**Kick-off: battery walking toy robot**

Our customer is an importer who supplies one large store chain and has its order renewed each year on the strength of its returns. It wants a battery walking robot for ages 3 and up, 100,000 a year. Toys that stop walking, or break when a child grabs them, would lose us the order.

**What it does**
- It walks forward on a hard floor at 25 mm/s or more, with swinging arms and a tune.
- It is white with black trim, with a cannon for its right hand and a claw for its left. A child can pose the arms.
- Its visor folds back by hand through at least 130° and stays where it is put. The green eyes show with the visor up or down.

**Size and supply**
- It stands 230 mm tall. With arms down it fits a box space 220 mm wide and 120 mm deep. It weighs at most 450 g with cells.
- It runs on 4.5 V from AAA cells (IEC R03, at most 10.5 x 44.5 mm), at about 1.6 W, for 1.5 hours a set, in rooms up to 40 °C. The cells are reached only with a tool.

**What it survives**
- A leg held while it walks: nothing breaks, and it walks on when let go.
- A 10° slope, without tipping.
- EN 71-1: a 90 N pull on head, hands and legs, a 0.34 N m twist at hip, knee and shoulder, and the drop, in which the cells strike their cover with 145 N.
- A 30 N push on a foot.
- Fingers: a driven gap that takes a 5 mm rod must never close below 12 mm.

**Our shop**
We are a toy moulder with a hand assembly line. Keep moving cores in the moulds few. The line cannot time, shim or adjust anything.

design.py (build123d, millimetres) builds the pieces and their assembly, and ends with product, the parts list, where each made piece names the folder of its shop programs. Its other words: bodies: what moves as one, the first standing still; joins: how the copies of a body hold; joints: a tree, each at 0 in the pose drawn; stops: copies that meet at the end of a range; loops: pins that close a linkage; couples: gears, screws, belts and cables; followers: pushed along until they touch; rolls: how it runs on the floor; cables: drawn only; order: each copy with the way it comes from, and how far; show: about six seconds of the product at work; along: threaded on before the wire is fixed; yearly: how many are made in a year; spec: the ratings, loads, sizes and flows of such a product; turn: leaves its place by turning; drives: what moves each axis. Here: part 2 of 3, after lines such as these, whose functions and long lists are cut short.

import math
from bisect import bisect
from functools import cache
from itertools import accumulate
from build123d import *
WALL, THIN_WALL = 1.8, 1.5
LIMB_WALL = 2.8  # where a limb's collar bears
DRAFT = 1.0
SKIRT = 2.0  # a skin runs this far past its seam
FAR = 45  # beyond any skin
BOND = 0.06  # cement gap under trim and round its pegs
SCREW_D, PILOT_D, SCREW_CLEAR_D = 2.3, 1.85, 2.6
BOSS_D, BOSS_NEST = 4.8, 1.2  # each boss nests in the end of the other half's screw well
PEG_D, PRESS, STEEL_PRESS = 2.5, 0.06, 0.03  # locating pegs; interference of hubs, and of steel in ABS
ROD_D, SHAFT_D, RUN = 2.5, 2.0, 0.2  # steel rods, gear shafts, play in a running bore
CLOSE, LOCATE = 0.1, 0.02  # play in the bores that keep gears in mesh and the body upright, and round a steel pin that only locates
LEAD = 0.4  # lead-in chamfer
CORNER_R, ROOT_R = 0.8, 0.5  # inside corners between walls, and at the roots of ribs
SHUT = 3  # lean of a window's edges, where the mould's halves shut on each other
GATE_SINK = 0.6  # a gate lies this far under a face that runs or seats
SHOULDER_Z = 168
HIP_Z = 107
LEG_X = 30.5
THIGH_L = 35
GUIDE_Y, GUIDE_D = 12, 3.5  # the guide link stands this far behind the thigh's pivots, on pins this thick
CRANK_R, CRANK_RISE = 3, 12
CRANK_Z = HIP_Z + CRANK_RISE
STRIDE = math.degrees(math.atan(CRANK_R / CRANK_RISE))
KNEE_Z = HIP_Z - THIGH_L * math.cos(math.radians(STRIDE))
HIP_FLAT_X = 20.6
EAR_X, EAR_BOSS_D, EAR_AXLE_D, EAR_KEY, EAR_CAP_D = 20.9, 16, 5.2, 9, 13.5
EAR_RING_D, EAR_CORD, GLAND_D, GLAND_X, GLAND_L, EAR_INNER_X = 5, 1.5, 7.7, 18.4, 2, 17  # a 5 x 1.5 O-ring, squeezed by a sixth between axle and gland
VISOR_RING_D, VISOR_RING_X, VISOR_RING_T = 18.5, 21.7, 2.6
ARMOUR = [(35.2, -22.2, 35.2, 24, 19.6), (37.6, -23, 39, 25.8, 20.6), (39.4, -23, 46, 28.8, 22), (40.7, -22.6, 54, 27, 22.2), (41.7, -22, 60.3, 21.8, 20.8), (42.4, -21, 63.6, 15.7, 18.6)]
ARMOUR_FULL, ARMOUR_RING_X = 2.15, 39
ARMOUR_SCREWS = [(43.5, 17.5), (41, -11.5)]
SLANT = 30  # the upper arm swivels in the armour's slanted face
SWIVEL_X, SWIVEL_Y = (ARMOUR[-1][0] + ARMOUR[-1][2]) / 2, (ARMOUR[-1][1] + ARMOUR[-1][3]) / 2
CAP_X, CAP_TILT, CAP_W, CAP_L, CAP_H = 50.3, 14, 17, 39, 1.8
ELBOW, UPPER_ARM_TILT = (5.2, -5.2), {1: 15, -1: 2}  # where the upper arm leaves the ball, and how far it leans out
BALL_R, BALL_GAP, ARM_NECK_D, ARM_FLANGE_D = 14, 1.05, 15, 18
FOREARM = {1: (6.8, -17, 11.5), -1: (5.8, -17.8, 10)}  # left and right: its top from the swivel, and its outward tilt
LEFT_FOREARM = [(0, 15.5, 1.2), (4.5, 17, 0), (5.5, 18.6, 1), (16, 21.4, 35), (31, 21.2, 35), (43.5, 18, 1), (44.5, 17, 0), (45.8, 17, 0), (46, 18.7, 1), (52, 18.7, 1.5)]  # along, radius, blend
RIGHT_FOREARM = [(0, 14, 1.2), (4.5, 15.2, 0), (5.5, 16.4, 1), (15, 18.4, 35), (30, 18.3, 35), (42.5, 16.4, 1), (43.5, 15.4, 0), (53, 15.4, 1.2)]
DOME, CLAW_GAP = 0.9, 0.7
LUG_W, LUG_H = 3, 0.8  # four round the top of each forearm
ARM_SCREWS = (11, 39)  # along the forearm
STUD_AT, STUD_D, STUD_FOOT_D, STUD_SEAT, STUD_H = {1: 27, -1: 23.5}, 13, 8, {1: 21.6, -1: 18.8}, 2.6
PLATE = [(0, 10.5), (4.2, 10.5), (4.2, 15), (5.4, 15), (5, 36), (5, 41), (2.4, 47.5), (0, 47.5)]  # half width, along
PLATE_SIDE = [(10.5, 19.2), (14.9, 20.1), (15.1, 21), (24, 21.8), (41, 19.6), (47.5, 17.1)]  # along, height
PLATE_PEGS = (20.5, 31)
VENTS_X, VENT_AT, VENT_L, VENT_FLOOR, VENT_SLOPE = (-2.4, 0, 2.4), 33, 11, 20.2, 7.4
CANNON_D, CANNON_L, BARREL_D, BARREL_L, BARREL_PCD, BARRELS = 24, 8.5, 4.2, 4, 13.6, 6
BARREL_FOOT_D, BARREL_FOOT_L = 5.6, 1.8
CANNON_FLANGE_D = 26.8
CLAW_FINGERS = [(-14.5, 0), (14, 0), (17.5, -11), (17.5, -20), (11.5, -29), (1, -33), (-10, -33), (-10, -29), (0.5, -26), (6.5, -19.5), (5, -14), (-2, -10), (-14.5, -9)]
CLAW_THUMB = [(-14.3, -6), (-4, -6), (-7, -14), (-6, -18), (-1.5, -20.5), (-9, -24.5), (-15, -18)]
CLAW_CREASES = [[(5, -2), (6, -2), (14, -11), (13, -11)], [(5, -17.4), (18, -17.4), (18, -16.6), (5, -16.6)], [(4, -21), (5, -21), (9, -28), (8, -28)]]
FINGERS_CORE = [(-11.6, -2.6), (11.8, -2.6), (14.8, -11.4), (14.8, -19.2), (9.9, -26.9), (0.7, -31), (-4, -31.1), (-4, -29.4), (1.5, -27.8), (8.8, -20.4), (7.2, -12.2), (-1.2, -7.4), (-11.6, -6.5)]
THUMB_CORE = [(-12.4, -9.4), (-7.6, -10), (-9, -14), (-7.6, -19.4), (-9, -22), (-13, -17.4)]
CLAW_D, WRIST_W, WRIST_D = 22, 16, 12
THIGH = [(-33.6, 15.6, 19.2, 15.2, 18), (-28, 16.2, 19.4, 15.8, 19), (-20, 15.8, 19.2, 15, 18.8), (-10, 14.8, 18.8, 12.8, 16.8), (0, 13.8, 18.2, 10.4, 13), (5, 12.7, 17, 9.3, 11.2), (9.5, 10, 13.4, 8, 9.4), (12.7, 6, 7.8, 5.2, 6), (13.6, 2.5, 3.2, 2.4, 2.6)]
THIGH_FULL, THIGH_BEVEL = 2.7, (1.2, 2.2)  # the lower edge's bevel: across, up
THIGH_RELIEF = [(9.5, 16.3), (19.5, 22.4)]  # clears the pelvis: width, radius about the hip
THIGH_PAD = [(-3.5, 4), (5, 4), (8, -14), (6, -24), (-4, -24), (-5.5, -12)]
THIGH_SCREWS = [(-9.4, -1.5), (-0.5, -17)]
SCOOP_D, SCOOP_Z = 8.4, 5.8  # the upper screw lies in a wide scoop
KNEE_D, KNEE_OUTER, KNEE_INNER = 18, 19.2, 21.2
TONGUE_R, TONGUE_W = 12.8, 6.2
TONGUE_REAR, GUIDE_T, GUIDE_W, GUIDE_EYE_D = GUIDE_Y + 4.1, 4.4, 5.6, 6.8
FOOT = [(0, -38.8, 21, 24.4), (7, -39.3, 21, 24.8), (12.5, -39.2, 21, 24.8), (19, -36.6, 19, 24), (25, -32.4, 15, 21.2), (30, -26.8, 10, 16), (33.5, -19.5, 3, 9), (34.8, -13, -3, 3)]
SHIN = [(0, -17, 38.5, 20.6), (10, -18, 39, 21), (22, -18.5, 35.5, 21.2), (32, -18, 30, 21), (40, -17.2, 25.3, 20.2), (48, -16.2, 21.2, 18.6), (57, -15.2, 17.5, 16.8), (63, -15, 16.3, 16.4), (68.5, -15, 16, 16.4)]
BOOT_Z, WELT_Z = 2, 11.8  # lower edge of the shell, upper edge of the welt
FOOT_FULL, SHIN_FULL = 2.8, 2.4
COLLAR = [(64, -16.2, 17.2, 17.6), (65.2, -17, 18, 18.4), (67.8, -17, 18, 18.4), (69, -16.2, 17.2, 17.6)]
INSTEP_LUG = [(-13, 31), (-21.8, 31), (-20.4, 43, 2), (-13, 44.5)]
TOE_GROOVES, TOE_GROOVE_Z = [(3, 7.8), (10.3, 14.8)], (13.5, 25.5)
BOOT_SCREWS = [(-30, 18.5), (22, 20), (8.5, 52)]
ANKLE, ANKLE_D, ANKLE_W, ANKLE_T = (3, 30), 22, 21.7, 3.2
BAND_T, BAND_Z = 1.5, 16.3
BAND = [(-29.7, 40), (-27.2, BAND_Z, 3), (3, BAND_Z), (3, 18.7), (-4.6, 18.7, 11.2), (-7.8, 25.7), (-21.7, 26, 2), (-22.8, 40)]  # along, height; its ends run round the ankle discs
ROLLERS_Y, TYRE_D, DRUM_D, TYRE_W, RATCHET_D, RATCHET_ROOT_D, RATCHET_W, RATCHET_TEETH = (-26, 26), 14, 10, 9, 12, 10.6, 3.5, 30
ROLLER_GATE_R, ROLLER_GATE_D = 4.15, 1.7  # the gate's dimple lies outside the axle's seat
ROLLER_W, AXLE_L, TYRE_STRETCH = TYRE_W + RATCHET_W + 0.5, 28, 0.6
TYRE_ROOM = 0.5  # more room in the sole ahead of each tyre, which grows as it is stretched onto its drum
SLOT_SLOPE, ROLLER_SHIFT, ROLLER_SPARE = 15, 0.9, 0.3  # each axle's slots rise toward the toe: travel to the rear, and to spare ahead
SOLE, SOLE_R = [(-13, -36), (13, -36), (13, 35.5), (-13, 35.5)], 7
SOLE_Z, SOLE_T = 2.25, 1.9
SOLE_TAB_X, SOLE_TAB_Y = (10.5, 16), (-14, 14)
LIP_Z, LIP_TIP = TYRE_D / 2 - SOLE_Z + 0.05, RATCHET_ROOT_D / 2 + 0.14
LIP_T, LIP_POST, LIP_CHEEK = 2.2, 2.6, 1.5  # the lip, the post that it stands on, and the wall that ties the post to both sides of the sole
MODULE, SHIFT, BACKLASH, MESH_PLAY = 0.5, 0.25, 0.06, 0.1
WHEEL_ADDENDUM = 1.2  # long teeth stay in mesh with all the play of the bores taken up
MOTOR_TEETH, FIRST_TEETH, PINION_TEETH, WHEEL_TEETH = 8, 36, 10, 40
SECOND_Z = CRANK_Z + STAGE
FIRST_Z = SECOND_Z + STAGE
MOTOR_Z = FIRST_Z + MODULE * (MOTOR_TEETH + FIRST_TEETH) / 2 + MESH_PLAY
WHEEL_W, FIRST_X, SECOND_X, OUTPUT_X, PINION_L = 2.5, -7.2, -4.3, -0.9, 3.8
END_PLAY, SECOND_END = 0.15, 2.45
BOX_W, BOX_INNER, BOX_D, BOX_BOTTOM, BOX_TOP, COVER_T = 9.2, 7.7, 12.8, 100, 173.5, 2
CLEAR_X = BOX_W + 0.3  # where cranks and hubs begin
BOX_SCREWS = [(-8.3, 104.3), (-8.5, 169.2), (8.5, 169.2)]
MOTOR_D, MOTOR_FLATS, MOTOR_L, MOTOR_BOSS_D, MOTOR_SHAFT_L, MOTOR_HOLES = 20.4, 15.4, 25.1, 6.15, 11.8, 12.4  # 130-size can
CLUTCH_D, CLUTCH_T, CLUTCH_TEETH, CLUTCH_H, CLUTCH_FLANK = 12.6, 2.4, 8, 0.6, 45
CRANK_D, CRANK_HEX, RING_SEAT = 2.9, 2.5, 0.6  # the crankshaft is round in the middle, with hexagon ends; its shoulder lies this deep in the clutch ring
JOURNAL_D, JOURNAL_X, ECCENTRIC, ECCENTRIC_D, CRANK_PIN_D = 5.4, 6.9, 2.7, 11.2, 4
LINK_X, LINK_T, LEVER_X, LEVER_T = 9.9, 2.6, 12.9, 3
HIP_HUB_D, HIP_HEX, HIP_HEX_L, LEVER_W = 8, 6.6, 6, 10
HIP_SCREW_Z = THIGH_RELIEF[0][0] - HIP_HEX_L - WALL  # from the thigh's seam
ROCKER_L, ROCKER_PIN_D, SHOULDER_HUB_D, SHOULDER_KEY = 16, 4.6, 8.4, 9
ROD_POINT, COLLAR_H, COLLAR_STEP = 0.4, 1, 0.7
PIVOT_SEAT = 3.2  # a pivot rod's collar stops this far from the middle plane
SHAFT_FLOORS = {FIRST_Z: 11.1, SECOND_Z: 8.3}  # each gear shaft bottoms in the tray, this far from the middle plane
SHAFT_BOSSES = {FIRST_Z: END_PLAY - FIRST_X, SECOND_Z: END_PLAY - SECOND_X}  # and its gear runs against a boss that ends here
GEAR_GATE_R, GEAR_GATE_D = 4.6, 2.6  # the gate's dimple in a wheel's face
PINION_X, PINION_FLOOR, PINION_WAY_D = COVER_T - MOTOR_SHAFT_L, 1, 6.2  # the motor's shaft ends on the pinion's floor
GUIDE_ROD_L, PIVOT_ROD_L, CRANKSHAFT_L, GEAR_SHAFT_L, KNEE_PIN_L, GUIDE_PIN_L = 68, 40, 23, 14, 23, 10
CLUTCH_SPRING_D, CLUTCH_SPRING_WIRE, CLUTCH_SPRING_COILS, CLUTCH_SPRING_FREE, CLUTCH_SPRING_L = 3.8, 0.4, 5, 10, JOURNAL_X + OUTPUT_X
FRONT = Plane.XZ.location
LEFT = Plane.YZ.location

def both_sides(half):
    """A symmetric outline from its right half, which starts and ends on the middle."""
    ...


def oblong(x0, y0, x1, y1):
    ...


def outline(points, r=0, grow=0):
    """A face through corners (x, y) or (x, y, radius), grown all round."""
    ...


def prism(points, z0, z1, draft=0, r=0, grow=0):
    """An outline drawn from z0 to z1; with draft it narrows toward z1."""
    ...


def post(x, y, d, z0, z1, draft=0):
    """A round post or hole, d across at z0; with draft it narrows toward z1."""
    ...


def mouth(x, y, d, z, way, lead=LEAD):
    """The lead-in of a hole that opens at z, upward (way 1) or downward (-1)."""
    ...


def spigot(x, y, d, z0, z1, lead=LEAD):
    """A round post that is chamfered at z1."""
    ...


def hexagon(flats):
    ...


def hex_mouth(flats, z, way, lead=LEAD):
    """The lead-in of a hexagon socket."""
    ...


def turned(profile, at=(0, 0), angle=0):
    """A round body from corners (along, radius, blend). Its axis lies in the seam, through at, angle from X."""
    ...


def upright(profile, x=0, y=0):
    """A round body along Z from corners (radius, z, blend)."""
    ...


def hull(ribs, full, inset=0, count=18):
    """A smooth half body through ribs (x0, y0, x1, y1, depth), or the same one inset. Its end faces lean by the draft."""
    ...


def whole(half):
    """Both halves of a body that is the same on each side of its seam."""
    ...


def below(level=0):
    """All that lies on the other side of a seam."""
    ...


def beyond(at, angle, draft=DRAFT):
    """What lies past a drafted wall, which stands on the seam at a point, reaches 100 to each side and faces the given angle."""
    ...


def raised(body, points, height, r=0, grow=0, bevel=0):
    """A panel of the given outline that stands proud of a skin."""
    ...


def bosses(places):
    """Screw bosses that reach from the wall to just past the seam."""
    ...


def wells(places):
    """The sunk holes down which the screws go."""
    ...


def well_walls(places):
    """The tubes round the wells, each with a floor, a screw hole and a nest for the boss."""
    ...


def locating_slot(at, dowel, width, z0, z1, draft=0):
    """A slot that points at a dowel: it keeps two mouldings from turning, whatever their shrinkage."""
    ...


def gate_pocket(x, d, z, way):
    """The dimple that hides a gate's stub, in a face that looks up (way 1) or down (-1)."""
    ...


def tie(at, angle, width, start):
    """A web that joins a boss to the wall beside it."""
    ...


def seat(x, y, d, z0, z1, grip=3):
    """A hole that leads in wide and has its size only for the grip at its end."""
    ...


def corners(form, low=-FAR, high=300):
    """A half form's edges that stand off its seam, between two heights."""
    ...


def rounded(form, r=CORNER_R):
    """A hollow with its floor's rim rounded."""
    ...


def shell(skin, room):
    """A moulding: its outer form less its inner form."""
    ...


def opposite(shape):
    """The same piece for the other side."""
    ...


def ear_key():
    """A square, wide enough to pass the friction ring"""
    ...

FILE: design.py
def make_ear_cap():
    """Z = 0 is the visor's outer face. It carries its friction ring in through the visor, and a shoulder pushes the ring into the head's gland."""
    outer = VISOR_RING_X + VISOR_RING_T
    key_end, shoulder, tip = (x - outer for x in (EAR_X + 0.15, GLAND_X + GLAND_L, EAR_INNER_X - 1))
    with BuildPart() as cap:
        add(upright([(0, 0), (EAR_CAP_D / 2, 0), (EAR_CAP_D / 2 - 0.1, 1.2, 0.5), (3, 1.5, 10), (0, 1.5)]))
        # Key, shoulder and axle
        add(prism(ear_key(), 0, key_end + 0.3, 0.6, grow=-0.01))
        add(prism(ear_key(), key_end + 0.3, key_end, 45, grow=-0.1))
        add(post(0, 0, GLAND_D - 0.3, key_end + 0.3, shoulder, DRAFT))
        add(post(0, 0, EAR_AXLE_D + 0.02, shoulder, tip + LEAD, 0.6))
        add(post(0, 0, EAR_AXLE_D - 0.1, tip + LEAD, tip, 45))
        add(post(0, 0, 2.6, tip - 1, 0, 0.6), mode=Mode.SUBTRACT)
    return cap.part


# ---- Arms, drawn as the left one. The armour is built about the shoulder axis, the arm about its swivel
def armour(inset=0):
    return hull(tuple(ARMOUR), ARMOUR_FULL, inset, 14)


def cap_place():
    """The shoulder cap's own frame within the armour's: Z out of the shoulder, Y along the oval."""
    out = Vector(math.sin(math.radians(CAP_TILT)), math.cos(math.radians(CAP_TILT)), 0)
    return Plane(Vector(CAP_X, ARMOUR[2][3]) - out * 22, x_dir=(out.Y, -out.X, 0), z_dir=out).location


def cap_tab():
    return oblong(-3, -0.9, 3, 0.9)


def cap_slot():
    return cap_place() * prism(cap_tab(), 17, 28, grow=0.03)


@cache
def armour_skin():
    with BuildPart() as skin:
        add(armour())
        rim = max(skin.edges(), key=lambda e: (e.length > 60) * e.center().X)
        fillet(rim, 2)
        add(prism(oblong(ARMOUR_RING_X - 0.45, -19, ARMOUR_RING_X + 0.45, FAR), -SKIRT - 1, FAR) - armour(0.4), mode=Mode.SUBTRACT)
    return skin.part


def armour_room():
    inner = ARMOUR[0][0]
    slant = Vector(SWIVEL_X, SWIVEL_Y) - Vector(WALL, 0).rotate(Axis.Z, -SLANT)
    with BuildPart() as room:
        add(armour(THIN_WALL) - beyond((inner + WALL, 0), 180) - beyond((slant.X, slant.Y), -SLANT))
        add(prism(oblong(inner, -14, inner + LIMB_WALL, 10), 0, FAR, -DRAFT), mode=Mode.SUBTRACT)
        add(below())
        # Openings for the shoulder hub, the arm's neck and the cap's tab
        add(prism(oblong(inner - 3, -SHOULDER_KEY / 2, inner + 4, SHOULDER_KEY / 2), SHOULDER_KEY / 2, -1, -SHUT, grow=-0.01))
        neck = (ARM_NECK_D + RUN) / 2
        add(turned([(-4, 0), (-4, neck), (-0.6, neck), (0.4, neck + 1), (2, neck + 1), (2, 0)], (SWIVEL_X, SWIVEL_Y), -SLANT))
        # The slanted wall's edge is bevelled, so that it slips in under the friction ring
        add(Pos(SWIVEL_X, SWIVEL_Y) * Rot(0, 0, -SLANT) * FRONT * prism([(-0.6, -0.2), (0.3, -0.2), (0.3, 1.5)], 2.5 - BALL_R, BALL_R - 2.5))
        add(cap_slot())
    return room.part


@cache
def armour_front_forms():
    with BuildPart() as room:
        add(armour_room())
        add(bosses(ARMOUR_SCREWS), mode=Mode.SUBTRACT)
        add(tie(ARMOUR_SCREWS[1], 180, 3.6, 1.5), mode=Mode.SUBTRACT)
        # A web ties the upper boss to the inner wall, across the ring's groove
        x, y = ARMOUR_SCREWS[0]
        add(prism(oblong(ARMOUR[0][0] + 1, y - 0.6, x - 1.5, y + 0.6), 1, FAR, -0.5), mode=Mode.SUBTRACT)
    return armour_skin(), room.part


@cache
def armour_rear_forms():
    with BuildPart() as skin:
        add(armour_skin())
        add(wells(ARMOUR_SCREWS), mode=Mode.SUBTRACT)
    with BuildPart() as room:
        add(armour_room())
        add(well_walls(ARMOUR_SCREWS), mode=Mode.SUBTRACT)
        add([tie(ARMOUR_SCREWS[1], angle, 5, 2.7) for angle in (180, -SLANT)], mode=Mode.SUBTRACT)
    return skin.part, room.part


@cache
def make_left_armour_front():
    return shell(*armour_front_forms())


def make_right_armour_front():
    return opposite(make_left_armour_front())


@cache
def make_right_armour_rear():
    return shell(*armour_rear_forms())


def make_left_armour_rear():
    return opposite(make_right_armour_rear())


def cap_dome(height):
    return cap_place().inverse() * whole(armour(-height))


def make_shoulder_cap():
    """Its rim stands nearly square on the armour."""
    w, l = CAP_W / 2, CAP_L / 2 * 1.36
    oval = outline(both_sides([(0, -l), (w - 0.6, -l, 8.1), (w + 0.7, 0, 150), (w - 0.6, l, 8.1), (0, l)]))
    with BuildPart() as cap:
        loft([Pos(0, 0, z) * oval.scale((z + 15) / 35) for z in (4, 30)], ruled=True)
        add(cap_dome(CAP_H), mode=Mode.INTERSECT)
        add(cap_dome(BOND), mode=Mode.SUBTRACT)
        add(prism(cap_tab(), 22.5, 18, DRAFT, grow=-0.02))
    return cap.part


def along_forearm(side, distance):
    x, y, tilt = FOREARM[side]
    return x + distance * math.sin(math.radians(tilt)), y - distance * math.cos(math.radians(tilt))


def forearm_place(side, distance=0):
    """X across the forearm and Y up it, at a distance from its top."""
    return Pos(*along_forearm(side, distance)) * Rot(0, 0, FOREARM[side][2])


def barrel(rows, inset=0):
    """A forearm's round body, down from the origin; its ends are slightly domed, for draft."""
    return turned([(rows[0][0] - DOME, 0), *((t, r - inset, blend) for t, r, blend in rows), (rows[-1][0] + DOME, 0)], angle=-90)


def upper_arm(side, inset=0):
    r, reach = 8.6 - inset, math.dist(ELBOW, FOREARM[side][:2]) + 3.5
    return turned([(-r, 0), (-r + 0.1, r - 0.3, r - 1), (7.5, r + 0.4, 15), (reach, r + 3), (reach + 0.2, 0)], ELBOW, UPPER_ARM_TILT[side] - 90)


def arm_skin(side, rows):
    with BuildPart() as skin:
        # Ball, with a step for the friction ring, and the neck and flange that the armour holds
        add(turned([(-WALL - 2.3, 0), (-WALL - 1.8, ARM_FLANGE_D / 2), (-WALL - 0.25, ARM_FLANGE_D / 2), (-WALL - 0.15, ARM_NECK_D / 2), (0.05, ARM_NECK_D / 2), (0.15, ARM_FLANGE_D / 2), (BALL_GAP, ARM_FLANGE_D / 2),
                    (BALL_GAP + 0.2, BALL_R, 1), (6.5, BALL_R - 0.3, 7), (11.8, 5.5, 9), (12, 0)], angle=-SLANT))
        add(upper_arm(side))
        add(forearm_place(side) * barrel(rows))
        # Lugs on its top ring
        (_, r0, _), (t1, r1, _) = rows[:2]
        ring = turned([(0.9, 0), (1.1, r0 + LUG_H + 0.3), (t1 + 0.9, r1 + LUG_H + 0.2), (t1 + 1, 0)], angle=-90)
        add([forearm_place(side) * (ring & strip) for strip in (prism(oblong(-LUG_W / 2, -9, LUG_W / 2, 1), 12, FAR, DRAFT, grow=0.1), prism(oblong(-FAR, -9, FAR, 1), -SKIRT, LUG_W / 2))])
        # Seats for the round studs
        add([forearm_place(side, STUD_AT[side]) * turned([(14, 0), (14, STUD_D / 2 - 0.3), (STUD_SEAT[side] - 0.07, STUD_D / 2 - 0.3), (STUD_SEAT[side] + 0.04, 0)], angle=a) for a in (0, 180)])
    return skin.part


def arm_room(side, rows, wrist):
    middle = [(t, r - THIN_WALL, 30) for t, r, blend in rows[3:5]]
    with BuildPart() as room:
        add(turned([(-6, 0), (-6, ARM_NECK_D / 2 - WALL), (BALL_GAP + WALL, ARM_NECK_D / 2 - WALL), (BALL_GAP + WALL + 0.15, BALL_R - WALL, 0.5), (5.8, BALL_R - WALL - 0.4, 4), (10, 4.8, 7), (10.2, 0)], angle=-SLANT))
        add(upper_arm(side, WALL) & beyond((3.5, -2), -SLANT))
        add(forearm_place(side) * barrel([(WALL, rows[0][1] - WALL + 0.2, 0.5), (5.8, rows[2][1] - 2.3, 1), *middle, *wrist]))
        add(forearm_place(side, STUD_AT[side]) * turned(oblong(-26, 0, 26, STUD_FOOT_D / 2)))
        add(below())
    return room.part


def arm_screws(side):
    return [along_forearm(side, t) for t in ARM_SCREWS]


def arm_forms(side, rows, room, rear):
    with BuildPart() as outer:
        add(arm_skin(side, rows))
        if rear:
            add(wells(arm_screws(side)), mode=Mode.SUBTRACT)
    with BuildPart() as inner:
        add(room)
        add(well_walls(arm_screws(side)) if rear else bosses(arm_screws(side)), mode=Mode.SUBTRACT)
    return outer.part, inner.part


@cache
def claw_arm_forms(rear):
    end = LEFT_FOREARM[-1][0]
    with BuildPart() as room:
        add(arm_room(1, LEFT_FOREARM, [(44, 15.3, 1), (46.5, 15.3, 0), (47.6, 16.7, 0), (end - WALL - 0.1, 16.7, 0)]))
        add(forearm_place(1, end) * prism(oblong(-WRIST_W / 2, -3, WRIST_W / 2, 4), WRIST_D / 2 + 0.05, -1, -SHUT, grow=-0.02))
    return arm_forms(1, LEFT_FOREARM, room.part, rear)


@cache
def cannon_arm_forms(rear):
    end, bore, groove = RIGHT_FOREARM[-1][0], CANNON_D / 2 + 0.1, CANNON_FLANGE_D / 2 + 0.2
    with BuildPart() as room:
        # The cannon's flange lies in a groove, and its flats against two keys
        add(arm_room(-1, RIGHT_FOREARM, [(42.5, groove + 0.3, 1), (end - 5.2, groove, 0), (end - 5.05, bore - 0.6, 0), (end - 3.85, bore - 0.6, 0), (end - 3.7, groove, 0), (end - WALL, groove, 0), (end - WALL + 0.1, bore, 0), (end + 2, bore, 0)]))
        add(forearm_place(-1, end) * prism(oblong(-9, 1, 9, 4.5), bore + 0.25, FAR), mode=Mode.SUBTRACT)
        if not rear:
            add([post(*along_forearm(-1, t), PEG_D, 14, FAR) for t in PLATE_PEGS])
    return arm_forms(-1, RIGHT_FOREARM, room.part, rear)


def make_left_arm_front():
    return shell(*claw_arm_forms(False))


def make_left_arm_rear():
    return opposite(shell(*claw_arm_forms(True)))


def make_right_arm_front():
    return opposite(shell(*cannon_arm_forms(False)))


def make_right_arm_rear():
    return shell(*cannon_arm_forms(True))


def make_arm_stud():
    with BuildPart() as stud:
        h, r = STUD_H, STUD_D / 2
        add(upright([(0, 0), (STUD_FOOT_D / 2 - 1.3, 0), (STUD_FOOT_D / 2 - 1.3, -2.8), ((STUD_FOOT_D - BOND) / 2, -2.8), ((STUD_FOOT_D - BOND) / 2, 0), (r, 0), (r - 0.1, h, 0.6), (r - 1.7, h), (r - 2.2, h - 0.6), (0, h - 0.6)]))
    return stud.part


@cache
def forearm_plate_forms():
    """Y = 0 at the forearm's top, Z = 0 on its axis."""
    plan = both_sides([(w, -t) for w, t in PLATE])
    side = [(-5, 0), *((-h, -t) for t, h in [(0, PLATE_SIDE[0][1]), *PLATE_SIDE]), (-PLATE_SIDE[-1][1] + 1, -60), (-5, -60)]
    with BuildPart() as skin:
        add(prism(plan, 12, 27, 3, grow=0.4))
        add(Rot(0, 90, 0) * prism(side, -10, 10), mode=Mode.INTERSECT)
        add([Pos(x, -VENT_AT, VENT_FLOOR) * Rot(VENT_SLOPE, 0, 0) * prism(oblong(-0.5, -VENT_L / 2, 0.5, VENT_L / 2), 0, 3) for x in VENTS_X], mode=Mode.SUBTRACT)
    with BuildPart() as room:
        add(barrel(RIGHT_FOREARM, -BOND))
        add(prism(oblong(-3.5, -37, 3.5, -16.8), 12.5, 18.8, DRAFT, r=1))
        add([post(0, -t, PEG_D - BOND, 16, FAR) for t in PLATE_PEGS], mode=Mode.SUBTRACT)
    return skin.part, room.part


def make_forearm_plate():
    return shell(*forearm_plate_forms())


def make_cannon():
    """Z = 0 is the flange's face toward the muzzle; the barrels point along Z."""
    r, muzzle = CANNON_D / 2, WALL + CANNON_L
    spots = [(0, 0), *((p.position.X, p.position.Y) for p in PolarLocations(BARREL_PCD / 2, BARRELS))]
    with BuildPart() as cannon:
        add(upright([(0, muzzle - 3.2), (r - 1.9, muzzle - 3.2, 0.5), (r - 1.7, -WALL), (CANNON_FLANGE_D / 2, -WALL), (CANNON_FLANGE_D / 2, 0), (r, 0), (r - 0.2, muzzle, 0.6), (r - 1.7, muzzle), (r - 1.9, muzzle - 1.4), (0, muzzle - 1.4)]))
        add([prism(oblong(-FAR, s * (r + 0.3), FAR, s * FAR), -3, 1) for s in (1, -1)], mode=Mode.SUBTRACT)
        # A flat keeps the gate's stub off the groove
        add(beyond((CANNON_FLANGE_D / 2 - GATE_SINK, 0), 0, 0), mode=Mode.SUBTRACT)
        add([post(x, y, BARREL_FOOT_D, muzzle - 2, muzzle + BARREL_FOOT_L, DRAFT) for x, y in spots])
        add([post(x, y, BARREL_D, muzzle, muzzle + BARREL_L, DRAFT) for x, y in spots])
        add([post(x, y, 2.2, muzzle + BARREL_L + 1, muzzle - 1.2, DRAFT) for x, y in spots], mode=Mode.SUBTRACT)
    return cannon.part


def make_claw():
    """Y = 0 at the cuff. Four fingers step in toward front and rear."""
    half = CLAW_D / 2
    with BuildPart() as claw:
        for way in (1, -1):
            add(prism(CLAW_FINGERS, 0, way * half / 2, DRAFT, r=1.2))
            add(prism(CLAW_FINGERS, way * half / 2, way * (half - 1.2), DRAFT, r=1.2, grow=-0.5))
            add(prism(CLAW_FINGERS, way * (half - 1.2), way * half, 35, r=1.2, grow=-0.5 - (half / 2 - 1.2) * math.tan(math.radians(DRAFT))))
            add(prism(CLAW_THUMB, 0, way * (half - 3), 3, r=0.8))
            add(prism(oblong(-WRIST_W / 2, -2, WRIST_W / 2, 3), 0, way * WRIST_D / 2, DRAFT))
            add(prism(oblong(-WRIST_W / 2 - 2.5, WALL + CLAW_GAP, WRIST_W / 2 + 2.5, 2 * WALL + CLAW_GAP), 0, way * (WRIST_D / 2 + 2), DRAFT))
        # Knuckle creases
        add([prism(crease, half - 0.5, half + 1) for crease in CLAW_CREASES], mode=Mode.SUBTRACT)
        # Cored out from the rear
        add(prism(FINGERS_CORE, -half, half - 2.2, 0.5), mode=Mode.SUBTRACT)
        add(prism(THUMB_CORE, -half, half - 5, 0.5), mode=Mode.SUBTRACT)
        add(prism(oblong(-WRIST_W / 2 + WALL, -4, WRIST_W / 2 - WALL, WALL + CLAW_GAP - 0.2), -half, WRIST_D / 2 - WALL, 0.5), mode=Mode.SUBTRACT)
    return claw.part


# ---- Legs. The thigh is built about the hip axis, the boot about the floor under the knee
def thigh(inner, inset=0):
    return hull(tuple((-front, z, rear, z, widths[inner]) for z, front, rear, *widths in THIGH), THIGH_FULL, inset, 18)


def thigh_cuts(inner, wall=0):
    """The underside, which rises behind the knee by the stride's angle, and the inner half's relief for the pelvis."""
    (w0, r0), (w1, r1) = THIGH_RELIEF
    relief = upright([(0, w0 - wall), (r0 + wall / 2, w0 - wall), (r1 + wall * 2.3, w1 + wall * 0.6), (r1 + wall * 2.3, FAR), (0, FAR)])
    return [beyond((KNEE_D / 2 + 1, THIGH[0][0] + wall), STRIDE - 90), *[relief] * inner]

def thigh_skin(inner):
    top, r = (KNEE_OUTER, KNEE_INNER)[inner], KNEE_D / 2
    with BuildPart() as skin:
        add(thigh(inner))
        underside = skin.faces().sort_by(Axis.Y)[0]
        chamfer(underside.edges().sort_by(SortBy.LENGTH)[-1], *THIGH_BEVEL, reference=underside)
        add(thigh_cuts(inner), mode=Mode.SUBTRACT)
        # The knee's barrel, which reaches in to the boot's tongue
        add(upright([(0, -SKIRT - 0.5), (r + 0.3, -SKIRT - 0.5), (r - 0.1, top, 1.2), (r - 2.4, top), (r - 3, top - 0.6), (0, top - 0.6)], 0, -THIGH_L))
    return skin.part


def knee_gap():
    """The slot in the thigh's floor, where the boot's tongue lies."""
    return prism(oblong(-TONGUE_R - 0.4, -THIGH_L - 12, TONGUE_REAR + 0.4, THIGH[0][0] + 5), TONGUE_W + 0.3, -1, -SHUT)


def thigh_room(inner):
    top, face, end = (KNEE_OUTER, KNEE_INNER)[inner], TONGUE_W + 0.3, KNEE_PIN_L / 2 + 0.1 * (not inner)
    pin = ROD_D - STEEL_PRESS if inner else ROD_D + LOCATE
    with BuildPart() as room:
        add(thigh(inner, THIN_WALL))
        add([beyond((0, THIGH[0][0] + WALL), -90), *thigh_cuts(inner, WALL)], mode=Mode.SUBTRACT)
        fillet(corners(room), CORNER_R)
        add(knee_gap())
        add(rounded(post(0, -THIGH_L, KNEE_D - 2 * THIN_WALL + 0.4, -1.5, top - THIN_WALL - 0.6, DRAFT)))
        add(below())
        # Ribbed seat for the knee pin, which is pressed into the inner half as far as a shoulder
        ribs = [Pos(0, -THIGH_L) * Rot(0, 0, a) * prism(oblong(2, -0.55, KNEE_D / 2 - 0.6, 0.55), face + 1, FAR, -0.5) for a in (90, 215, 325)]
        holes = post(0, -THIGH_L, pin, 0, end), mouth(0, -THIGH_L, pin, face, -1), post(0, -THIGH_L, 1.7, end - 1, top - THIN_WALL - 0.7, 0.5)
        add(post(0, -THIGH_L, 5.6, face, FAR, -0.5).fuse(*ribs), mode=Mode.SUBTRACT)
        fillet([e for e in room.edges(Select.NEW) if (e @ 0.5).Z > face + 2 and (e @ 0.5).Y < -THIGH_L], ROOT_R)
        add(holes)
    return room.part


@cache
def thigh_outer_forms():
    with BuildPart() as skin:
        add(thigh_skin(False))
        add(raised(thigh(False), THIGH_PAD, 1.6, r=3, bevel=0.9))
        add(wells(THIGH_SCREWS), mode=Mode.SUBTRACT)
        add(post(*THIGH_SCREWS[0], SCOOP_D, SCOOP_Z, FAR, -DRAFT), mode=Mode.SUBTRACT)
    with BuildPart() as room:
        add(thigh_room(False))
        add([*well_walls(THIGH_SCREWS), post(*THIGH_SCREWS[0], SCOOP_D + 2 * THIN_WALL, SCOOP_Z - THIN_WALL, FAR, -DRAFT)], mode=Mode.SUBTRACT)
        fillet([e for e in room.edges(Select.NEW) if (e @ 0.5).Z > SCOOP_Z - 1], ROOT_R)
    return skin.part, room.part


@cache
def thigh_inner_forms():
    flat, swing = THIGH_RELIEF[0][0], GUIDE_Y * math.sin(math.radians(STRIDE)) + GUIDE_D / 2 + 0.5
    with BuildPart() as room:
        add(thigh_room(True))
        # Ribbed hexagon socket, whose floor is screwed to the hip lever, and a slot in which the guide rod swings
        ribs = [Rot(0, 0, a) * prism(oblong(4, -0.55, reach, 0.55), HIP_SCREW_Z + 1.2, FAR, -0.5) for a, reach in ((50, 17), (90, 15), (135, 15), (268, 16), (230, 20), (310, 25))]
        add(post(0, 0, HIP_HEX + 4, HIP_SCREW_Z, FAR, -0.5).fuse(*ribs[:4]), mode=Mode.SUBTRACT)
        fillet([e for e in room.edges(Select.NEW) if (e @ 0.5).Z > HIP_SCREW_Z + 1.3], ROOT_R)
        add([*ribs[4:], *bosses(THIGH_SCREWS)], mode=Mode.SUBTRACT)
        add(post(0, 0, SCREW_CLEAR_D, 0, HIP_SCREW_Z + WALL + 1))
        add(prism(oblong(GUIDE_Y - GUIDE_D / 2 - 0.7, -swing, GUIDE_Y + GUIDE_D / 2 + 0.3, swing), 0, 15, r=2))
    socket = prism(hexagon(HIP_HEX), flat + 1, HIP_SCREW_Z + WALL, 0.5), hex_mouth(HIP_HEX, flat, 1)
    return thigh_skin(True).cut(*socket), room.part


@cache
def make_left_thigh_outer():
    return shell(*thigh_outer_forms())


def make_right_thigh_outer():
    return opposite(make_left_thigh_outer())


@cache
def make_right_thigh_inner():
    return shell(*thigh_inner_forms())


def make_left_thigh_inner():
    return opposite(make_right_thigh_inner())


def foot(inset=0):
    return hull(tuple((toe, z, heel, z, w) for z, toe, heel, w in FOOT), FOOT_FULL, inset, 16)


def shin(inset=0):
    return hull(tuple((toe, z, heel, z, w) for z, toe, heel, w in SHIN), SHIN_FULL, inset, 16)


def from_front(points, y0, y1, draft=0, r=0, grow=0):
    """An outline of (width, height), drawn along the boot from y0 to y1."""
    return Rot(0, -90, 0) * prism(points, -y0, -y1, draft, r, grow)


def knee_scoop(grow=0):
    return post(0, KNEE_Z, KNEE_D + 1.2 + 2 * grow, TONGUE_W - 0.5 - grow, FAR, -DRAFT)


def tongue(z0, inset=0):
    """Round in front, and drawn out to the rear for the guide link's pin."""
    return prism(oblong(-TONGUE_R, KNEE_Z - TONGUE_R, TONGUE_REAR, KNEE_Z + TONGUE_R), z0, TONGUE_W - inset, DRAFT, r=TONGUE_R - 0.1, grow=0.05 - inset)


@cache
def boot_skin():
    with BuildPart() as skin:
        add(foot())
        add(foot(-0.3) - beyond((0, WELT_Z), 90))
        add(shin())
        add(beyond((0, BOOT_Z), -90), mode=Mode.SUBTRACT)
        add(hull(tuple((toe, z, heel, z, w) for z, toe, heel, w in COLLAR), SHIN_FULL, 0, 8))
        add(knee_scoop(), mode=Mode.SUBTRACT)
        plain = tongue(-SKIRT - 0.5)
        add(plain.chamfer(0.5, None, plain.faces().sort_by(Axis.Z)[-1].edges()))
        add(prism(INSTEP_LUG, -SKIRT - 0.3, TONGUE_W, 5, grow=0.2))
        add(post(*ANKLE, ANKLE_D - 1.5, ANKLE_W + 0.5, 12, -4))
        add([post(*ANKLE, ANKLE_D + 0.3, ANKLE_W, FAR, -DRAFT), mouth(0, KNEE_Z, ROD_D + CLOSE, TONGUE_W, 1)], mode=Mode.SUBTRACT)
        # Toe grooves
        floor = Pos(0.45, -0.1, 0) * foot()
        add([from_front(oblong(w0, TOE_GROOVE_Z[0], w1, TOE_GROOVE_Z[1] - (w0 - 3) / 3), -FAR, -20, r=0.8) - floor for w0, w1 in TOE_GROOVES], mode=Mode.SUBTRACT)
    return skin.part


def guide_way():
    """Where the guide link leaves the tongue."""
    front, low, top = GUIDE_Y - GUIDE_EYE_D / 2 - 0.3, KNEE_Z - GUIDE_EYE_D / 2 - 0.3, KNEE_Z + TONGUE_R + 1
    return prism([(front, low), (TONGUE_REAR + 0.5, low), (TONGUE_REAR + 0.5, top), (front - 4.5, top)], -1, GUIDE_T / 2 + 0.3)


@cache
def boot_room():
    axle_z, r = TYRE_D / 2, SHAFT_D / 2
    with BuildPart() as room:
        add(foot(THIN_WALL))
        add(shin(THIN_WALL))
        add([beyond((0, BOOT_Z + WALL), -90), beyond((0, SHIN[-1][0] - WALL + 0.3), 90)], mode=Mode.SUBTRACT)
        add(knee_scoop(1.4), mode=Mode.SUBTRACT)
        fillet(corners(room, high=BOOT_Z + 2 * WALL), CORNER_R)
        fillet(corners(room, low=KNEE_Z - KNEE_D), ROOT_R)
        add(post(*ANKLE, ANKLE_D + 2 * WALL, ANKLE_W - WALL, FAR, -20), mode=Mode.SUBTRACT)
        add(rounded(tongue(-1.5, 1.4)))
        add(prism(oblong(-18.8, 29, -10, 40.5), -1, TONGUE_W - WALL, DRAFT))
        add(below())
        # Openings for the guide link and the sole, and a hole for the ankle disc's peg
        add(guide_way())
        (_, toe), (w, _), (_, heel), _ = SOLE
        wide, narrow = (h * math.tan(math.radians(SHUT)) for h in (w - SOLE_R + SKIRT, -SOLE_R))
        add(Rot(90, 0, 0) * prism([(toe - wide, -SKIRT), (toe - narrow, w, SOLE_R), (heel + narrow, w, SOLE_R), (heel + wide, -SKIRT)], 3, -SOLE_Z - 4, grow=0.1))
        add(post(*ANKLE, PEG_D + 0.5, 10, FAR))
        add(post(*ANKLE, ANKLE_D - 6, 10, ANKLE_W - WALL + 0.1, DRAFT))
        # Knee bush and slotted seats for the axles
        add(post(0, KNEE_Z, 5.5, 0, FAR, -0.5), mode=Mode.SUBTRACT)
        add([post(0, KNEE_Z, ROD_D + CLOSE, -1, 10), mouth(0, KNEE_Z, ROD_D + CLOSE, 0, -1, 0.3)])
        for y in ROLLERS_Y:
            way, slant = oblong(-r - ROLLER_SPARE, -r - RUN, r + ROLLER_SHIFT, r), Pos(y, axle_z) * Rot(0, 0, -SLOT_SLOPE)
            hollows = [slant * hollow for hollow in (prism(way, AXLE_L / 2 + 0.2, 0, -0.5, r=0.9), prism(way, AXLE_L / 2, 30, 0.5, r=0.9, grow=-0.3), prism(way, ROLLER_W / 2 + 0.2, ROLLER_W / 2 + 0.8, 45, r=0.9, grow=0.55))]
            add(prism(oblong(y - 2.9, SOLE_Z + SOLE_T + 0.1, y + 3.5, axle_z + 2.7), ROLLER_W / 2 + 0.3, FAR, -0.5, r=2.4).cut(*hollows), mode=Mode.SUBTRACT)
            add(prism(oblong(y - 2.3, BOOT_Z, y + 2.9, axle_z - 1.8), SOLE[1][0] + 0.25, FAR, -0.5), mode=Mode.SUBTRACT)
    return room.part


def guide_seat(d, end):
    """Blind seat for the guide link's pin, which is pressed into the outer half until it bottoms"""
    face = GUIDE_T / 2 + 0.1
    return post(GUIDE_Y, KNEE_Z, GUIDE_EYE_D - 0.4, face, TONGUE_W, -0.5) - post(GUIDE_Y, KNEE_Z, d, 0, end) - mouth(GUIDE_Y, KNEE_Z, d, face, -1, 0.3)


@cache
def boot_outer_forms():
    with BuildPart() as room:
        add(boot_room())
        add(guide_seat(GUIDE_D - STEEL_PRESS, GUIDE_PIN_L / 2), mode=Mode.SUBTRACT)
        add(post(GUIDE_Y, KNEE_Z, GUIDE_D - STEEL_PRESS, 0, GUIDE_PIN_L / 2))
        add(bosses(BOOT_SCREWS), mode=Mode.SUBTRACT)
    return boot_skin(), room.part


@cache
def boot_inner_forms():
    with BuildPart() as skin:
        add(boot_skin())
        add(wells(BOOT_SCREWS), mode=Mode.SUBTRACT)
    with BuildPart() as room:
        add(boot_room())
        add(guide_seat(GUIDE_D + LOCATE, GUIDE_PIN_L / 2 + 0.1), mode=Mode.SUBTRACT)
        add(post(GUIDE_Y, KNEE_Z, GUIDE_D + LOCATE, 0, GUIDE_PIN_L / 2 + 0.1))
        add(well_walls(BOOT_SCREWS), mode=Mode.SUBTRACT)
        # The guide pin locates the halves, so the far nests at toe and heel are slots
        dowel, nest = (GUIDE_Y, KNEE_Z), BOSS_D + RUN + 0.01
        for at in BOOT_SCREWS[:2]:
            add([locating_slot(at, dowel, nest, -1, BOSS_NEST, DRAFT), locating_slot(at, dowel, nest + 2 * LEAD, -0.1, LEAD, 45)])
        add(tie(BOOT_SCREWS[0], 145, 6.4, 2.7), mode=Mode.SUBTRACT)
    return skin.part, room.part


@cache
def make_left_boot_outer():
    return shell(*boot_outer_forms())


def make_right_boot_outer():
    return opposite(make_left_boot_outer())


@cache
def make_right_boot_inner():
    return shell(*boot_inner_forms())


def make_left_boot_inner():
    return opposite(make_right_boot_inner())


def across_boot(points):
    """An outline of (along, height), drawn right across the boot."""
    return LEFT * prism(points, -FAR, FAR)


def instep(height):
    return LEFT * whole(foot(-height))


def make_instep_band():
    with BuildPart() as band:
        add(instep(BAND_T))
        add(across_boot(BAND), mode=Mode.INTERSECT)
        add(instep(BOND), mode=Mode.SUBTRACT)
    return band.part


def make_ankle_disc():
    r, peg = ANKLE_D / 2, (PEG_D + 0.5 - BOND) / 2
    with BuildPart() as disc:
        add(upright([(0, -2.4), (peg, -2.4), (peg, 1.4), (r - 2.4, 1), (r - 2, 0), (r, 0), (r - 0.1, ANKLE_T - 0.6, 1.3), (4, ANKLE_T, 30), (0, ANKLE_T)]))
    return disc.part


def sole_windows(top):
    """Where the rollers come through; the front edge steps back from the tyre's room to the lip's post."""
    side, front, rear = ROLLER_W / 2 + 0.6, -TYRE_D / 2 - ROLLER_SPARE, TYRE_D / 2 + ROLLER_SHIFT + 0.3
    step = side - RATCHET_W
    window = [(-side, front - TYRE_ROOM), (step, front - TYRE_ROOM), (step, front), (side, front), (side, rear), (-side, rear)]
    return [Pos(0, y) * prism(window, -1, top, 0.5) for y in ROLLERS_Y]


def make_sole():
    # Z = 0 is its underside. A chisel lip ahead of each roller lies in its teeth
    with BuildPart() as sole:
        add(prism(SOLE, SOLE_T, 0, r=SOLE_R))
        add([prism(oblong(s * SOLE_TAB_X[0], SOLE_TAB_Y[0], s * SOLE_TAB_X[1], SOLE_TAB_Y[1]), SOLE_T, SOLE_T + 1.4, r=1) for s in (1, -1)])
        add(prism(oblong(-0.6, SOLE_TAB_Y[0], 0.6, SOLE_TAB_Y[1]), SOLE_T - 0.1, SOLE_T + 2.8, DRAFT))
        for y in ROLLERS_Y:
            tip, window, top, side = y - LIP_TIP, y - TYRE_D / 2 - ROLLER_SPARE, LIP_Z + LIP_T, ROLLER_W / 2 + 0.6 + LIP_CHEEK
            add(prism(oblong(-side, window - TYRE_ROOM - LIP_CHEEK, side, y - 3.4), SOLE_T - 0.1, LIP_Z - 0.3, 0.5))
            lip = [(window - LIP_POST, SOLE_T - 0.1), (tip, SOLE_T - 0.1), (tip, LIP_Z + 0.15), (tip - 1.75, top), (window - LIP_POST + 0.7, top)]
            add(LEFT * prism(lip, ROLLER_W / 2 - RATCHET_W + 0.3, side - 0.3))
        add(sole_windows(LIP_Z), mode=Mode.SUBTRACT)
    return sole.part


def make_roller():
    # The toy's weight keeps its teeth on the sole's lip: they ride over it forward, and lock within one pitch, 1.5 mm, backward
    step, top = 2 * math.pi / RATCHET_TEETH, ROLLER_W / 2
    corners = [(d / 2 * math.cos(k * step + a), d / 2 * math.sin(k * step + a)) for k in range(RATCHET_TEETH) for d, a in ((RATCHET_ROOT_D, 0), (RATCHET_D, 0), (RATCHET_D, step / 5))]
    with BuildPart() as roller:
        add(prism(corners, top - RATCHET_W, top))
        add(upright([(0, top - RATCHET_W), (DRUM_D / 2 + 0.04, top - RATCHET_W), (DRUM_D / 2 - 0.04, 0.8 - top), (DRUM_D / 2 - 0.45, -top), (0, -top)]))
        add(post(0, 0, DRUM_D - 2.6, -top, top - RATCHET_W, 0.5) - post(0, 0, 4.6, -top, top, -0.5), mode=Mode.SUBTRACT)
        add(post(0, 0, SHAFT_D + RUN, -top, top), mode=Mode.SUBTRACT)
        add(post(0, 0, SHAFT_D + RUN + 0.18, -top, top - RATCHET_W, 0.5), mode=Mode.SUBTRACT)
        add([mouth(0, 0, SHAFT_D + RUN, top, 1), mouth(0, 0, SHAFT_D + RUN + 0.1, -top, -1), gate_pocket(ROLLER_GATE_R, ROLLER_GATE_D, top, 1)], mode=Mode.SUBTRACT)
    return roller.part


def make_tyre():
    bore = (DRUM_D - TYRE_STRETCH) / 2
    with BuildPart() as tyre:
        add(upright([(bore, LEAD), (bore + LEAD, 0), (TYRE_D / 2, 0, 0.6), (TYRE_D / 2, TYRE_W, 0.6), (bore + LEAD, TYRE_W), (bore, TYRE_W - LEAD)]))
    return tyre.part


def make_guide_link():
    # With the thigh it makes a parallelogram that keeps the boot level and the body upright. Its shank is an H, against buckling
    eyes, web = ((0, 0), (0, -THIGH_L)), GUIDE_W / 2 - THIN_WALL
    with BuildPart() as link:
        with BuildSketch():
            with Locations(*eyes):
                Circle(GUIDE_EYE_D / 2)
            with Locations((0, -THIGH_L / 2)):
                Rectangle(GUIDE_W, THIGH_L)
            with Locations(*eyes):
                Circle((GUIDE_D + CLOSE) / 2, mode=Mode.SUBTRACT)
        extrude(amount=GUIDE_T / 2, both=True)
        for way in (1, -1):
            add(prism(oblong(-web, GUIDE_EYE_D / 2 - THIGH_L, web, -GUIDE_EYE_D / 2), way * GUIDE_T / 2, way * THIN_WALL / 2, DRAFT, r=1), mode=Mode.SUBTRACT)
            add([mouth(*eye, GUIDE_D + CLOSE, way * GUIDE_T / 2, way) for eye in eyes], mode=Mode.SUBTRACT)
    return link.part


# ---- Drive. Z = 0 is the robot's middle plane, unless a piece says otherwise
def teeth(count, shift, z0, z1, phase=0):
    """An involute spur wheel of 20 degrees, with a tooth on X."""
    angle, pitch = math.radians(20), MODULE * count / 2
    base, tip, root = pitch * math.cos(angle), pitch + MODULE * ((WHEEL_ADDENDUM if shift < 0 else 1) + shift), pitch - MODULE * (1.25 - shift)
    start = max(base, root)

    def spot(r, k, side):
        roll = math.acos(base / max(r, base))
        half = (math.pi / 2 + 2 * shift * math.tan(angle) - BACKLASH / 2 / MODULE) / count + math.tan(angle) - angle - math.tan(roll) + roll
        turn = math.radians(phase) + 2 * math.pi * k / count + side * half
        return Vector(r * math.cos(turn), r * math.sin(turn), z0)

    edges = []
    for k in range(count):
        edges += [Edge.make_three_point_arc(*(spot(r, k, side) for r in (start, (start + tip) / 2, tip))) for side in (-1, 1)]
        edges += [Edge.make_line(spot(tip, k, -1), spot(tip, k, 1)), Edge.make_line(spot(root, k, 1), spot(root, k + 1, -1))]
        if start > root:
            edges += [Edge.make_line(spot(root, k, side), spot(start, k, side)) for side in (-1, 1)]
    return Solid.extrude(Face(Wire(edges)), (0, 0, z1 - z0))


def make_motor_pinion():
    """It is pressed on until the motor's shaft bottoms in it, at Z = 0."""
    top = FIRST_X + WHEEL_W + 1 - PINION_X
    with BuildPart() as pinion:
        add(teeth(MOTOR_TEETH, SHIFT, -PINION_FLOOR, top, 180 / MOTOR_TEETH))
        add([post(0, 0, SHAFT_D - PRESS, 0, FAR), mouth(0, 0, SHAFT_D - PRESS, top, 1, 0.3)], mode=Mode.SUBTRACT)
    return pinion.part


def compound_gear(count, x, hub_end):
    with BuildPart() as gear:
        add(teeth(count, -SHIFT, x, x + WHEEL_W))
        add(teeth(PINION_TEETH, SHIFT, x + WHEEL_W, x + WHEEL_W + PINION_L))
        add(post(0, 0, 3.9, hub_end - END_PLAY, x))
        add([post(0, 0, SHAFT_D + CLOSE, -FAR, FAR), mouth(0, 0, SHAFT_D + CLOSE, x, -1, 0.3), gate_pocket(GEAR_GATE_R, GEAR_GATE_D, x, -1)], mode=Mode.SUBTRACT)
    return gear.part


def make_first_gear():
    return compound_gear(FIRST_TEETH, FIRST_X, 0)


def make_second_gear():
    return compound_gear(WHEEL_TEETH, SECOND_X, SECOND_END)


def clutch_teeth(grow=0):
    """Face teeth with sloped flanks: they ride over when a leg is held."""
    z, tip = OUTPUT_X + WHEEL_W, 0.4
    foot = tip + (CLUTCH_H + 0.1) * math.tan(math.radians(CLUTCH_FLANK))
    tooth = Rot(90, 0, 0) * prism([(-foot, z - 0.1), (foot, z - 0.1), (tip, z + CLUTCH_H), (-tip, z + CLUTCH_H)], 3.6 - grow, CLUTCH_D / 2 - 0.3 + 20 * grow, grow=grow)
    return [Rot(0, 0, 360 * k / CLUTCH_TEETH) * tooth for k in range(CLUTCH_TEETH)]


def output_gear_bore():
    return post(0, 0, CRANK_D + CLOSE, OUTPUT_X - 0.1, OUTPUT_X + WHEEL_W) + mouth(0, 0, CRANK_D + CLOSE, OUTPUT_X, -1, 0.15)


def make_output_gear():
    with BuildPart() as gear:
        add(teeth(WHEEL_TEETH, -SHIFT, OUTPUT_X, OUTPUT_X + WHEEL_W))
        add(clutch_teeth())
        add(output_gear_bore(), mode=Mode.SUBTRACT)
    return gear.part


def make_clutch_ring():
    """It is pressed onto the hexagon as far as the shaft's shoulder, and so sets the spring. Its hub runs in the cover."""
    z = OUTPUT_X + WHEEL_W
    with BuildPart() as ring:
        add(post(0, 0, CLUTCH_D, z, z + CLUTCH_T))
        add(spigot(0, 0, JOURNAL_D, z + 1, JOURNAL_X))
        add(clutch_teeth(0.03), mode=Mode.SUBTRACT)
        add([prism(hexagon(CRANK_HEX - PRESS), -FAR, FAR), post(0, 0, CRANK_D + CLOSE, 0, z + RING_SEAT), mouth(0, 0, CRANK_D + CLOSE, z, -1, 0.3)], mode=Mode.SUBTRACT)
    return ring.part


def make_clutch_spring():
    with BuildPart() as spring:
        with BuildSketch():
            Circle(CLUTCH_SPRING_D / 2)
            Circle(CLUTCH_SPRING_D / 2 - CLUTCH_SPRING_WIRE, mode=Mode.SUBTRACT)
        extrude(amount=CLUTCH_SPRING_L)
    return spring.part


def box_outline():
    return oblong(-BOX_D, BOX_BOTTOM, BOX_D, BOX_TOP)


@cache
def gearbox_tray_forms():
    """The right half, seen from the right: X runs forward."""
    with BuildPart() as skin:
        add(prism(box_outline(), -0.5, BOX_W, 0.5, r=4))
        add([post(-GUIDE_Y, HIP_Z, GUIDE_D + 4.7, -0.5, BOX_W, 0.5), post(0, FIRST_Z, 4.8, 1, SHAFT_FLOORS[FIRST_Z] + 1, DRAFT)])
        add(mouth(0, CRANK_Z, JOURNAL_D + RUN, BOX_W, 1, 0.3), mode=Mode.SUBTRACT)
    with BuildPart() as room:
        add(rounded(prism(box_outline(), -1, BOX_INNER, 0.5, r=4, grow=-1.5)))
        add(below())
        for y, z in BOX_SCREWS:
            out, up = math.copysign(1, -y), math.copysign(1, z - CRANK_Z)
            corner = prism(oblong(-y - 2.5 * out, z - 2.5 * up, -y + 9 * out, z + 9 * up), 0, FAR, -0.5, r=2.4)
            add(corner - post(-y, z, PILOT_D + 0.1, -1, FAR, 0.5), mode=Mode.SUBTRACT)
        # The rods are tight in this half, and are pressed in as far as their collars; the gear shafts bottom in blind seats
        add([*(post(0, z, 5.6, PIVOT_SEAT, FAR, -0.5) for z in (HIP_Z, SHOULDER_Z)), post(-GUIDE_Y, HIP_Z, GUIDE_D + 4.4, 0, FAR, -0.5), *(post(0, z, 4.8, face, FAR, -0.5) for z, face in SHAFT_BOSSES.items())], mode=Mode.SUBTRACT)
        add([hole for z in (HIP_Z, SHOULDER_Z) for hole in seat(0, z, ROD_D - STEEL_PRESS, PIVOT_SEAT, BOX_W)])
        add([*seat(-GUIDE_Y, HIP_Z, GUIDE_D - STEEL_PRESS, 0, BOX_W), post(-GUIDE_Y, HIP_Z, GUIDE_D + 2 * COLLAR_STEP + RUN, -1, COLLAR_H / 2)])
        for z, floor in SHAFT_FLOORS.items():
            add([post(0, z, SHAFT_D - STEEL_PRESS, 0, floor), mouth(0, z, SHAFT_D - STEEL_PRESS, SHAFT_BOSSES[z], -1, 0.7)])
        add([post(0, CRANK_Z, JOURNAL_D + RUN, 0, FAR), post(0, MOTOR_Z, PINION_WAY_D, 0, FAR)])
    return skin.part, room.part


def make_gearbox_tray():
    return shell(*gearbox_tray_forms())


def motor_outline(z0, z1, grow=0):
    return post(0, 0, MOTOR_D + 2 * grow, z0, z1) & prism(oblong(-FAR, -MOTOR_FLATS / 2, FAR, MOTOR_FLATS / 2), -FAR, FAR, grow=grow)


@cache
def gearbox_cover_forms():
    rods, ring_room = [(0, HIP_Z, ROD_D), (GUIDE_Y, HIP_Z, GUIDE_D), (0, SHOULDER_Z, ROD_D)], OUTPUT_X + WHEEL_W + CLUTCH_T + 0.4
    shafts = [(z, face, GEAR_SHAFT_L - SHAFT_FLOORS[z] + 0.3) for z, face in ((FIRST_Z, 0), (SECOND_Z, SECOND_END))]
    with BuildPart() as skin:
        add(prism(box_outline(), -0.5, COVER_T, 0.5, r=4))
        add(post(GUIDE_Y, HIP_Z, GUIDE_D + 4.7, -0.5, COVER_T, 0.5))
        # Housings for the output gear and the clutch, bosses for shafts and rods, and the motor's collar, tied by two ribs
        add([prism(oblong(y - 0.7, CRANK_Z, y + 0.7, MOTOR_Z - MOTOR_FLATS / 2 - 0.5), 1, COVER_T + 3.6, DRAFT) for y in (-6.6, 6.6)])
        add([post(0, CRANK_Z, 24.6, 1, 3.7), post(0, CRANK_Z, CLUTCH_D + 4.4, 1, ring_room + THIN_WALL, DRAFT), post(0, CRANK_Z, JOURNAL_D + 3.6, 1, BOX_W, DRAFT), post(0, SECOND_Z, 10, 1, 3.9)])
        add([post(0, z, 5, 1, end + 1.2, DRAFT) for z, _, end in shafts])
        add([post(x, z, d + 3, 1, BOX_W, 0.5) for x, z, d in rods])
        add(Pos(0, MOTOR_Z) * (motor_outline(1, COVER_T + 3, 1.5) - motor_outline(COVER_T, 9, 0.1)))
        add(mouth(0, CRANK_Z, JOURNAL_D + RUN, BOX_W, 1, 0.3), mode=Mode.SUBTRACT)
    with BuildPart() as room:
        add(below())
        add([post(0, CRANK_Z, 21.8, -1, 2.2), post(0, CRANK_Z, CLUTCH_D + 1.4, -1, ring_room, DRAFT), post(0, SECOND_Z, 7.2, -1, SECOND_END), post(0, HIP_Z, 4, -1, 2.2)])
        # The long rods enter first and lead the cover onto the shafts. The hip's rod locates it, and the shoulder's lies in a slot
        add([hole for x, z, d in rods for hole in seat(x, z, d + CLOSE, 0, BOX_W, 2.4)])
        add(locating_slot((0, SHOULDER_Z), (0, HIP_Z), ROD_D + CLOSE + 0.01, 0, BOX_W + 1))
        add([post(GUIDE_Y, HIP_Z, GUIDE_D + 2 * COLLAR_STEP + RUN, -1, COLLAR_H / 2 + 0.1), mouth(0, SHOULDER_Z, ROD_D + 0.6, 0, -1)])
        for z, face, end in shafts:
            add([post(0, z, SHAFT_D + CLOSE, -1, end), mouth(0, z, SHAFT_D + CLOSE, face, -1, 0.3)])
        add([post(0, CRANK_Z, JOURNAL_D + RUN + 0.06, ring_room - 0.1, FAR, 0.6), mouth(0, CRANK_Z, JOURNAL_D + RUN, ring_room, -1)])
        add([post(0, MOTOR_Z, MOTOR_BOSS_D + 0.1, -1, FAR), *(post(s * MOTOR_HOLES / 2, MOTOR_Z, 2.3, -1, FAR) for s in (1, -1))])
        add([post(y, z, SCREW_CLEAR_D, -1, FAR) for y, z in BOX_SCREWS])
    return skin.part, room.part


def make_gearbox_cover():
    return shell(*gearbox_cover_forms())


@cache
def make_left_crank():
    """Its pin drives the leg, and its eccentric the arm. It is pressed on until the shaft bottoms."""
    with BuildPart() as crank:
        add(spigot(0, 0, JOURNAL_D, LINK_X, JOURNAL_X, 0.3))
        add(spigot(*eccentric(1), ECCENTRIC_D, CLEAR_X, LINK_X + LINK_T + 0.2, 0.3))
        # A flat on the eccentric keeps the gate's stub off the link
        add(Pos(0, 0, CLEAR_X) * beyond((eccentric(1)[0] + ECCENTRIC_D / 2 - GATE_SINK, 0), 0), mode=Mode.SUBTRACT)
        add(spigot(CRANK_R, 0, CRANK_PIN_D, LINK_X, LEVER_X + LEVER_T + 0.4))
        add([prism(hexagon(CRANK_HEX - PRESS), 0, CRANKSHAFT_L / 2), hex_mouth(CRANK_HEX - PRESS, JOURNAL_X, -1, 0.3)], mode=Mode.SUBTRACT)
        add(post(CRANK_R, 0, 1.6, CRANKSHAFT_L / 2, FAR, -0.5), mode=Mode.SUBTRACT)
    return crank.part


def make_right_crank():
    return opposite(make_left_crank())


def hip_lever_bore():
    return post(0, 0, ROD_D + CLOSE, LEVER_X - 1, PIVOT_ROD_L / 2 + 0.4) + mouth(0, 0, ROD_D + CLOSE, LEVER_X, -1)


def make_hip_lever():
    """Built about the hip axis. The crank pin runs in its slot; a screw draws its hexagon into the thigh, and its collar keeps the leg on the torso."""
    slot, thigh_x = CRANK_PIN_D + RUN, LEG_X - THIGH_RELIEF[0][0]
    way = oblong(-slot / 2, CRANK_RISE - CRANK_R - slot / 2 - 0.3, slot / 2, CRANK_RISE + CRANK_R + slot / 2 + 0.3)
    with BuildPart() as lever:
        add(prism(oblong(-LEVER_W / 2, -LEVER_W / 2, LEVER_W / 2, CRANK_RISE + CRANK_R + LEVER_W / 2), LEVER_X + LEVER_T, LEVER_X, r=LEVER_W / 2 - 0.2))
        add(post(0, 0, LEVER_W - 0.1, LEVER_X + 1, HIP_FLAT_X - LIMB_WALL - 0.4, DRAFT))
        add(post(0, 0, HIP_HUB_D + 0.1, LEVER_X + 1, thigh_x - 0.2, 0.5))
        add(prism(hexagon(HIP_HEX + PRESS), thigh_x - 1, thigh_x + HIP_HEX_L, 0.5))
        chamfer(lever.faces().sort_by(Axis.Z)[-1].edges(), LEAD)
        add([prism(way, 0, FAR, r=slot / 2 - 0.05), hip_lever_bore(), post(0, 0, PILOT_D - 0.05, PIVOT_ROD_L / 2, FAR, -0.5)], mode=Mode.SUBTRACT)
    return lever.part


def make_arm_link():
    """Its big end rides on the eccentric; it bows forward round the motor."""
    top, knee = (-ROCKER_L, SHOULDER_Z - CRANK_Z), (-ROCKER_L + 1.5, 29)
    with BuildPart() as link:
        with BuildSketch():
            Circle(ECCENTRIC_D / 2 + 1.7)
            with Locations(top):
                Circle(ROCKER_PIN_D / 2 + 1.7)
            add(outline([(2, 1), (knee[0] + 2.2, knee[1] + 0.6, 6), (top[0] + 2.2, top[1]), (top[0] - 2.2, top[1]), (knee[0] - 4.6, knee[1] - 1.2, 10), (-3, -1)]))
            Circle((ECCENTRIC_D + RUN) / 2, mode=Mode.SUBTRACT)
            with Locations(top):
                Circle((ROCKER_PIN_D + RUN) / 2, mode=Mode.SUBTRACT)
        extrude(amount=LINK_T)
        add([mouth(*at, d + RUN, z, way, 0.3) for at, d in (((0, 0), ECCENTRIC_D), (top, ROCKER_PIN_D)) for z, way in ((0, -1), (LINK_T, 1))], mode=Mode.SUBTRACT)
    return link.part


def shoulder_hub_bores():
    """The rod's bore and the screw's pilot from the inner end, the core from the outer end."""
    return [post(0, 0, ROD_D + RUN + 0.27, 0, PIVOT_ROD_L / 2 + 0.5, 0.5) + post(0, 0, ROD_D + 1.2, 0, CLEAR_X - 0.1) + mouth(0, 0, ROD_D + RUN, CLEAR_X, -1), post(-ROCKER_L, 0, PILOT_D + 0.2, 0, FAR, 0.5)], post(0, 0, SHOULDER_HUB_D - 3.2, FAR, PIVOT_ROD_L / 2 + 2.5, 0.5)
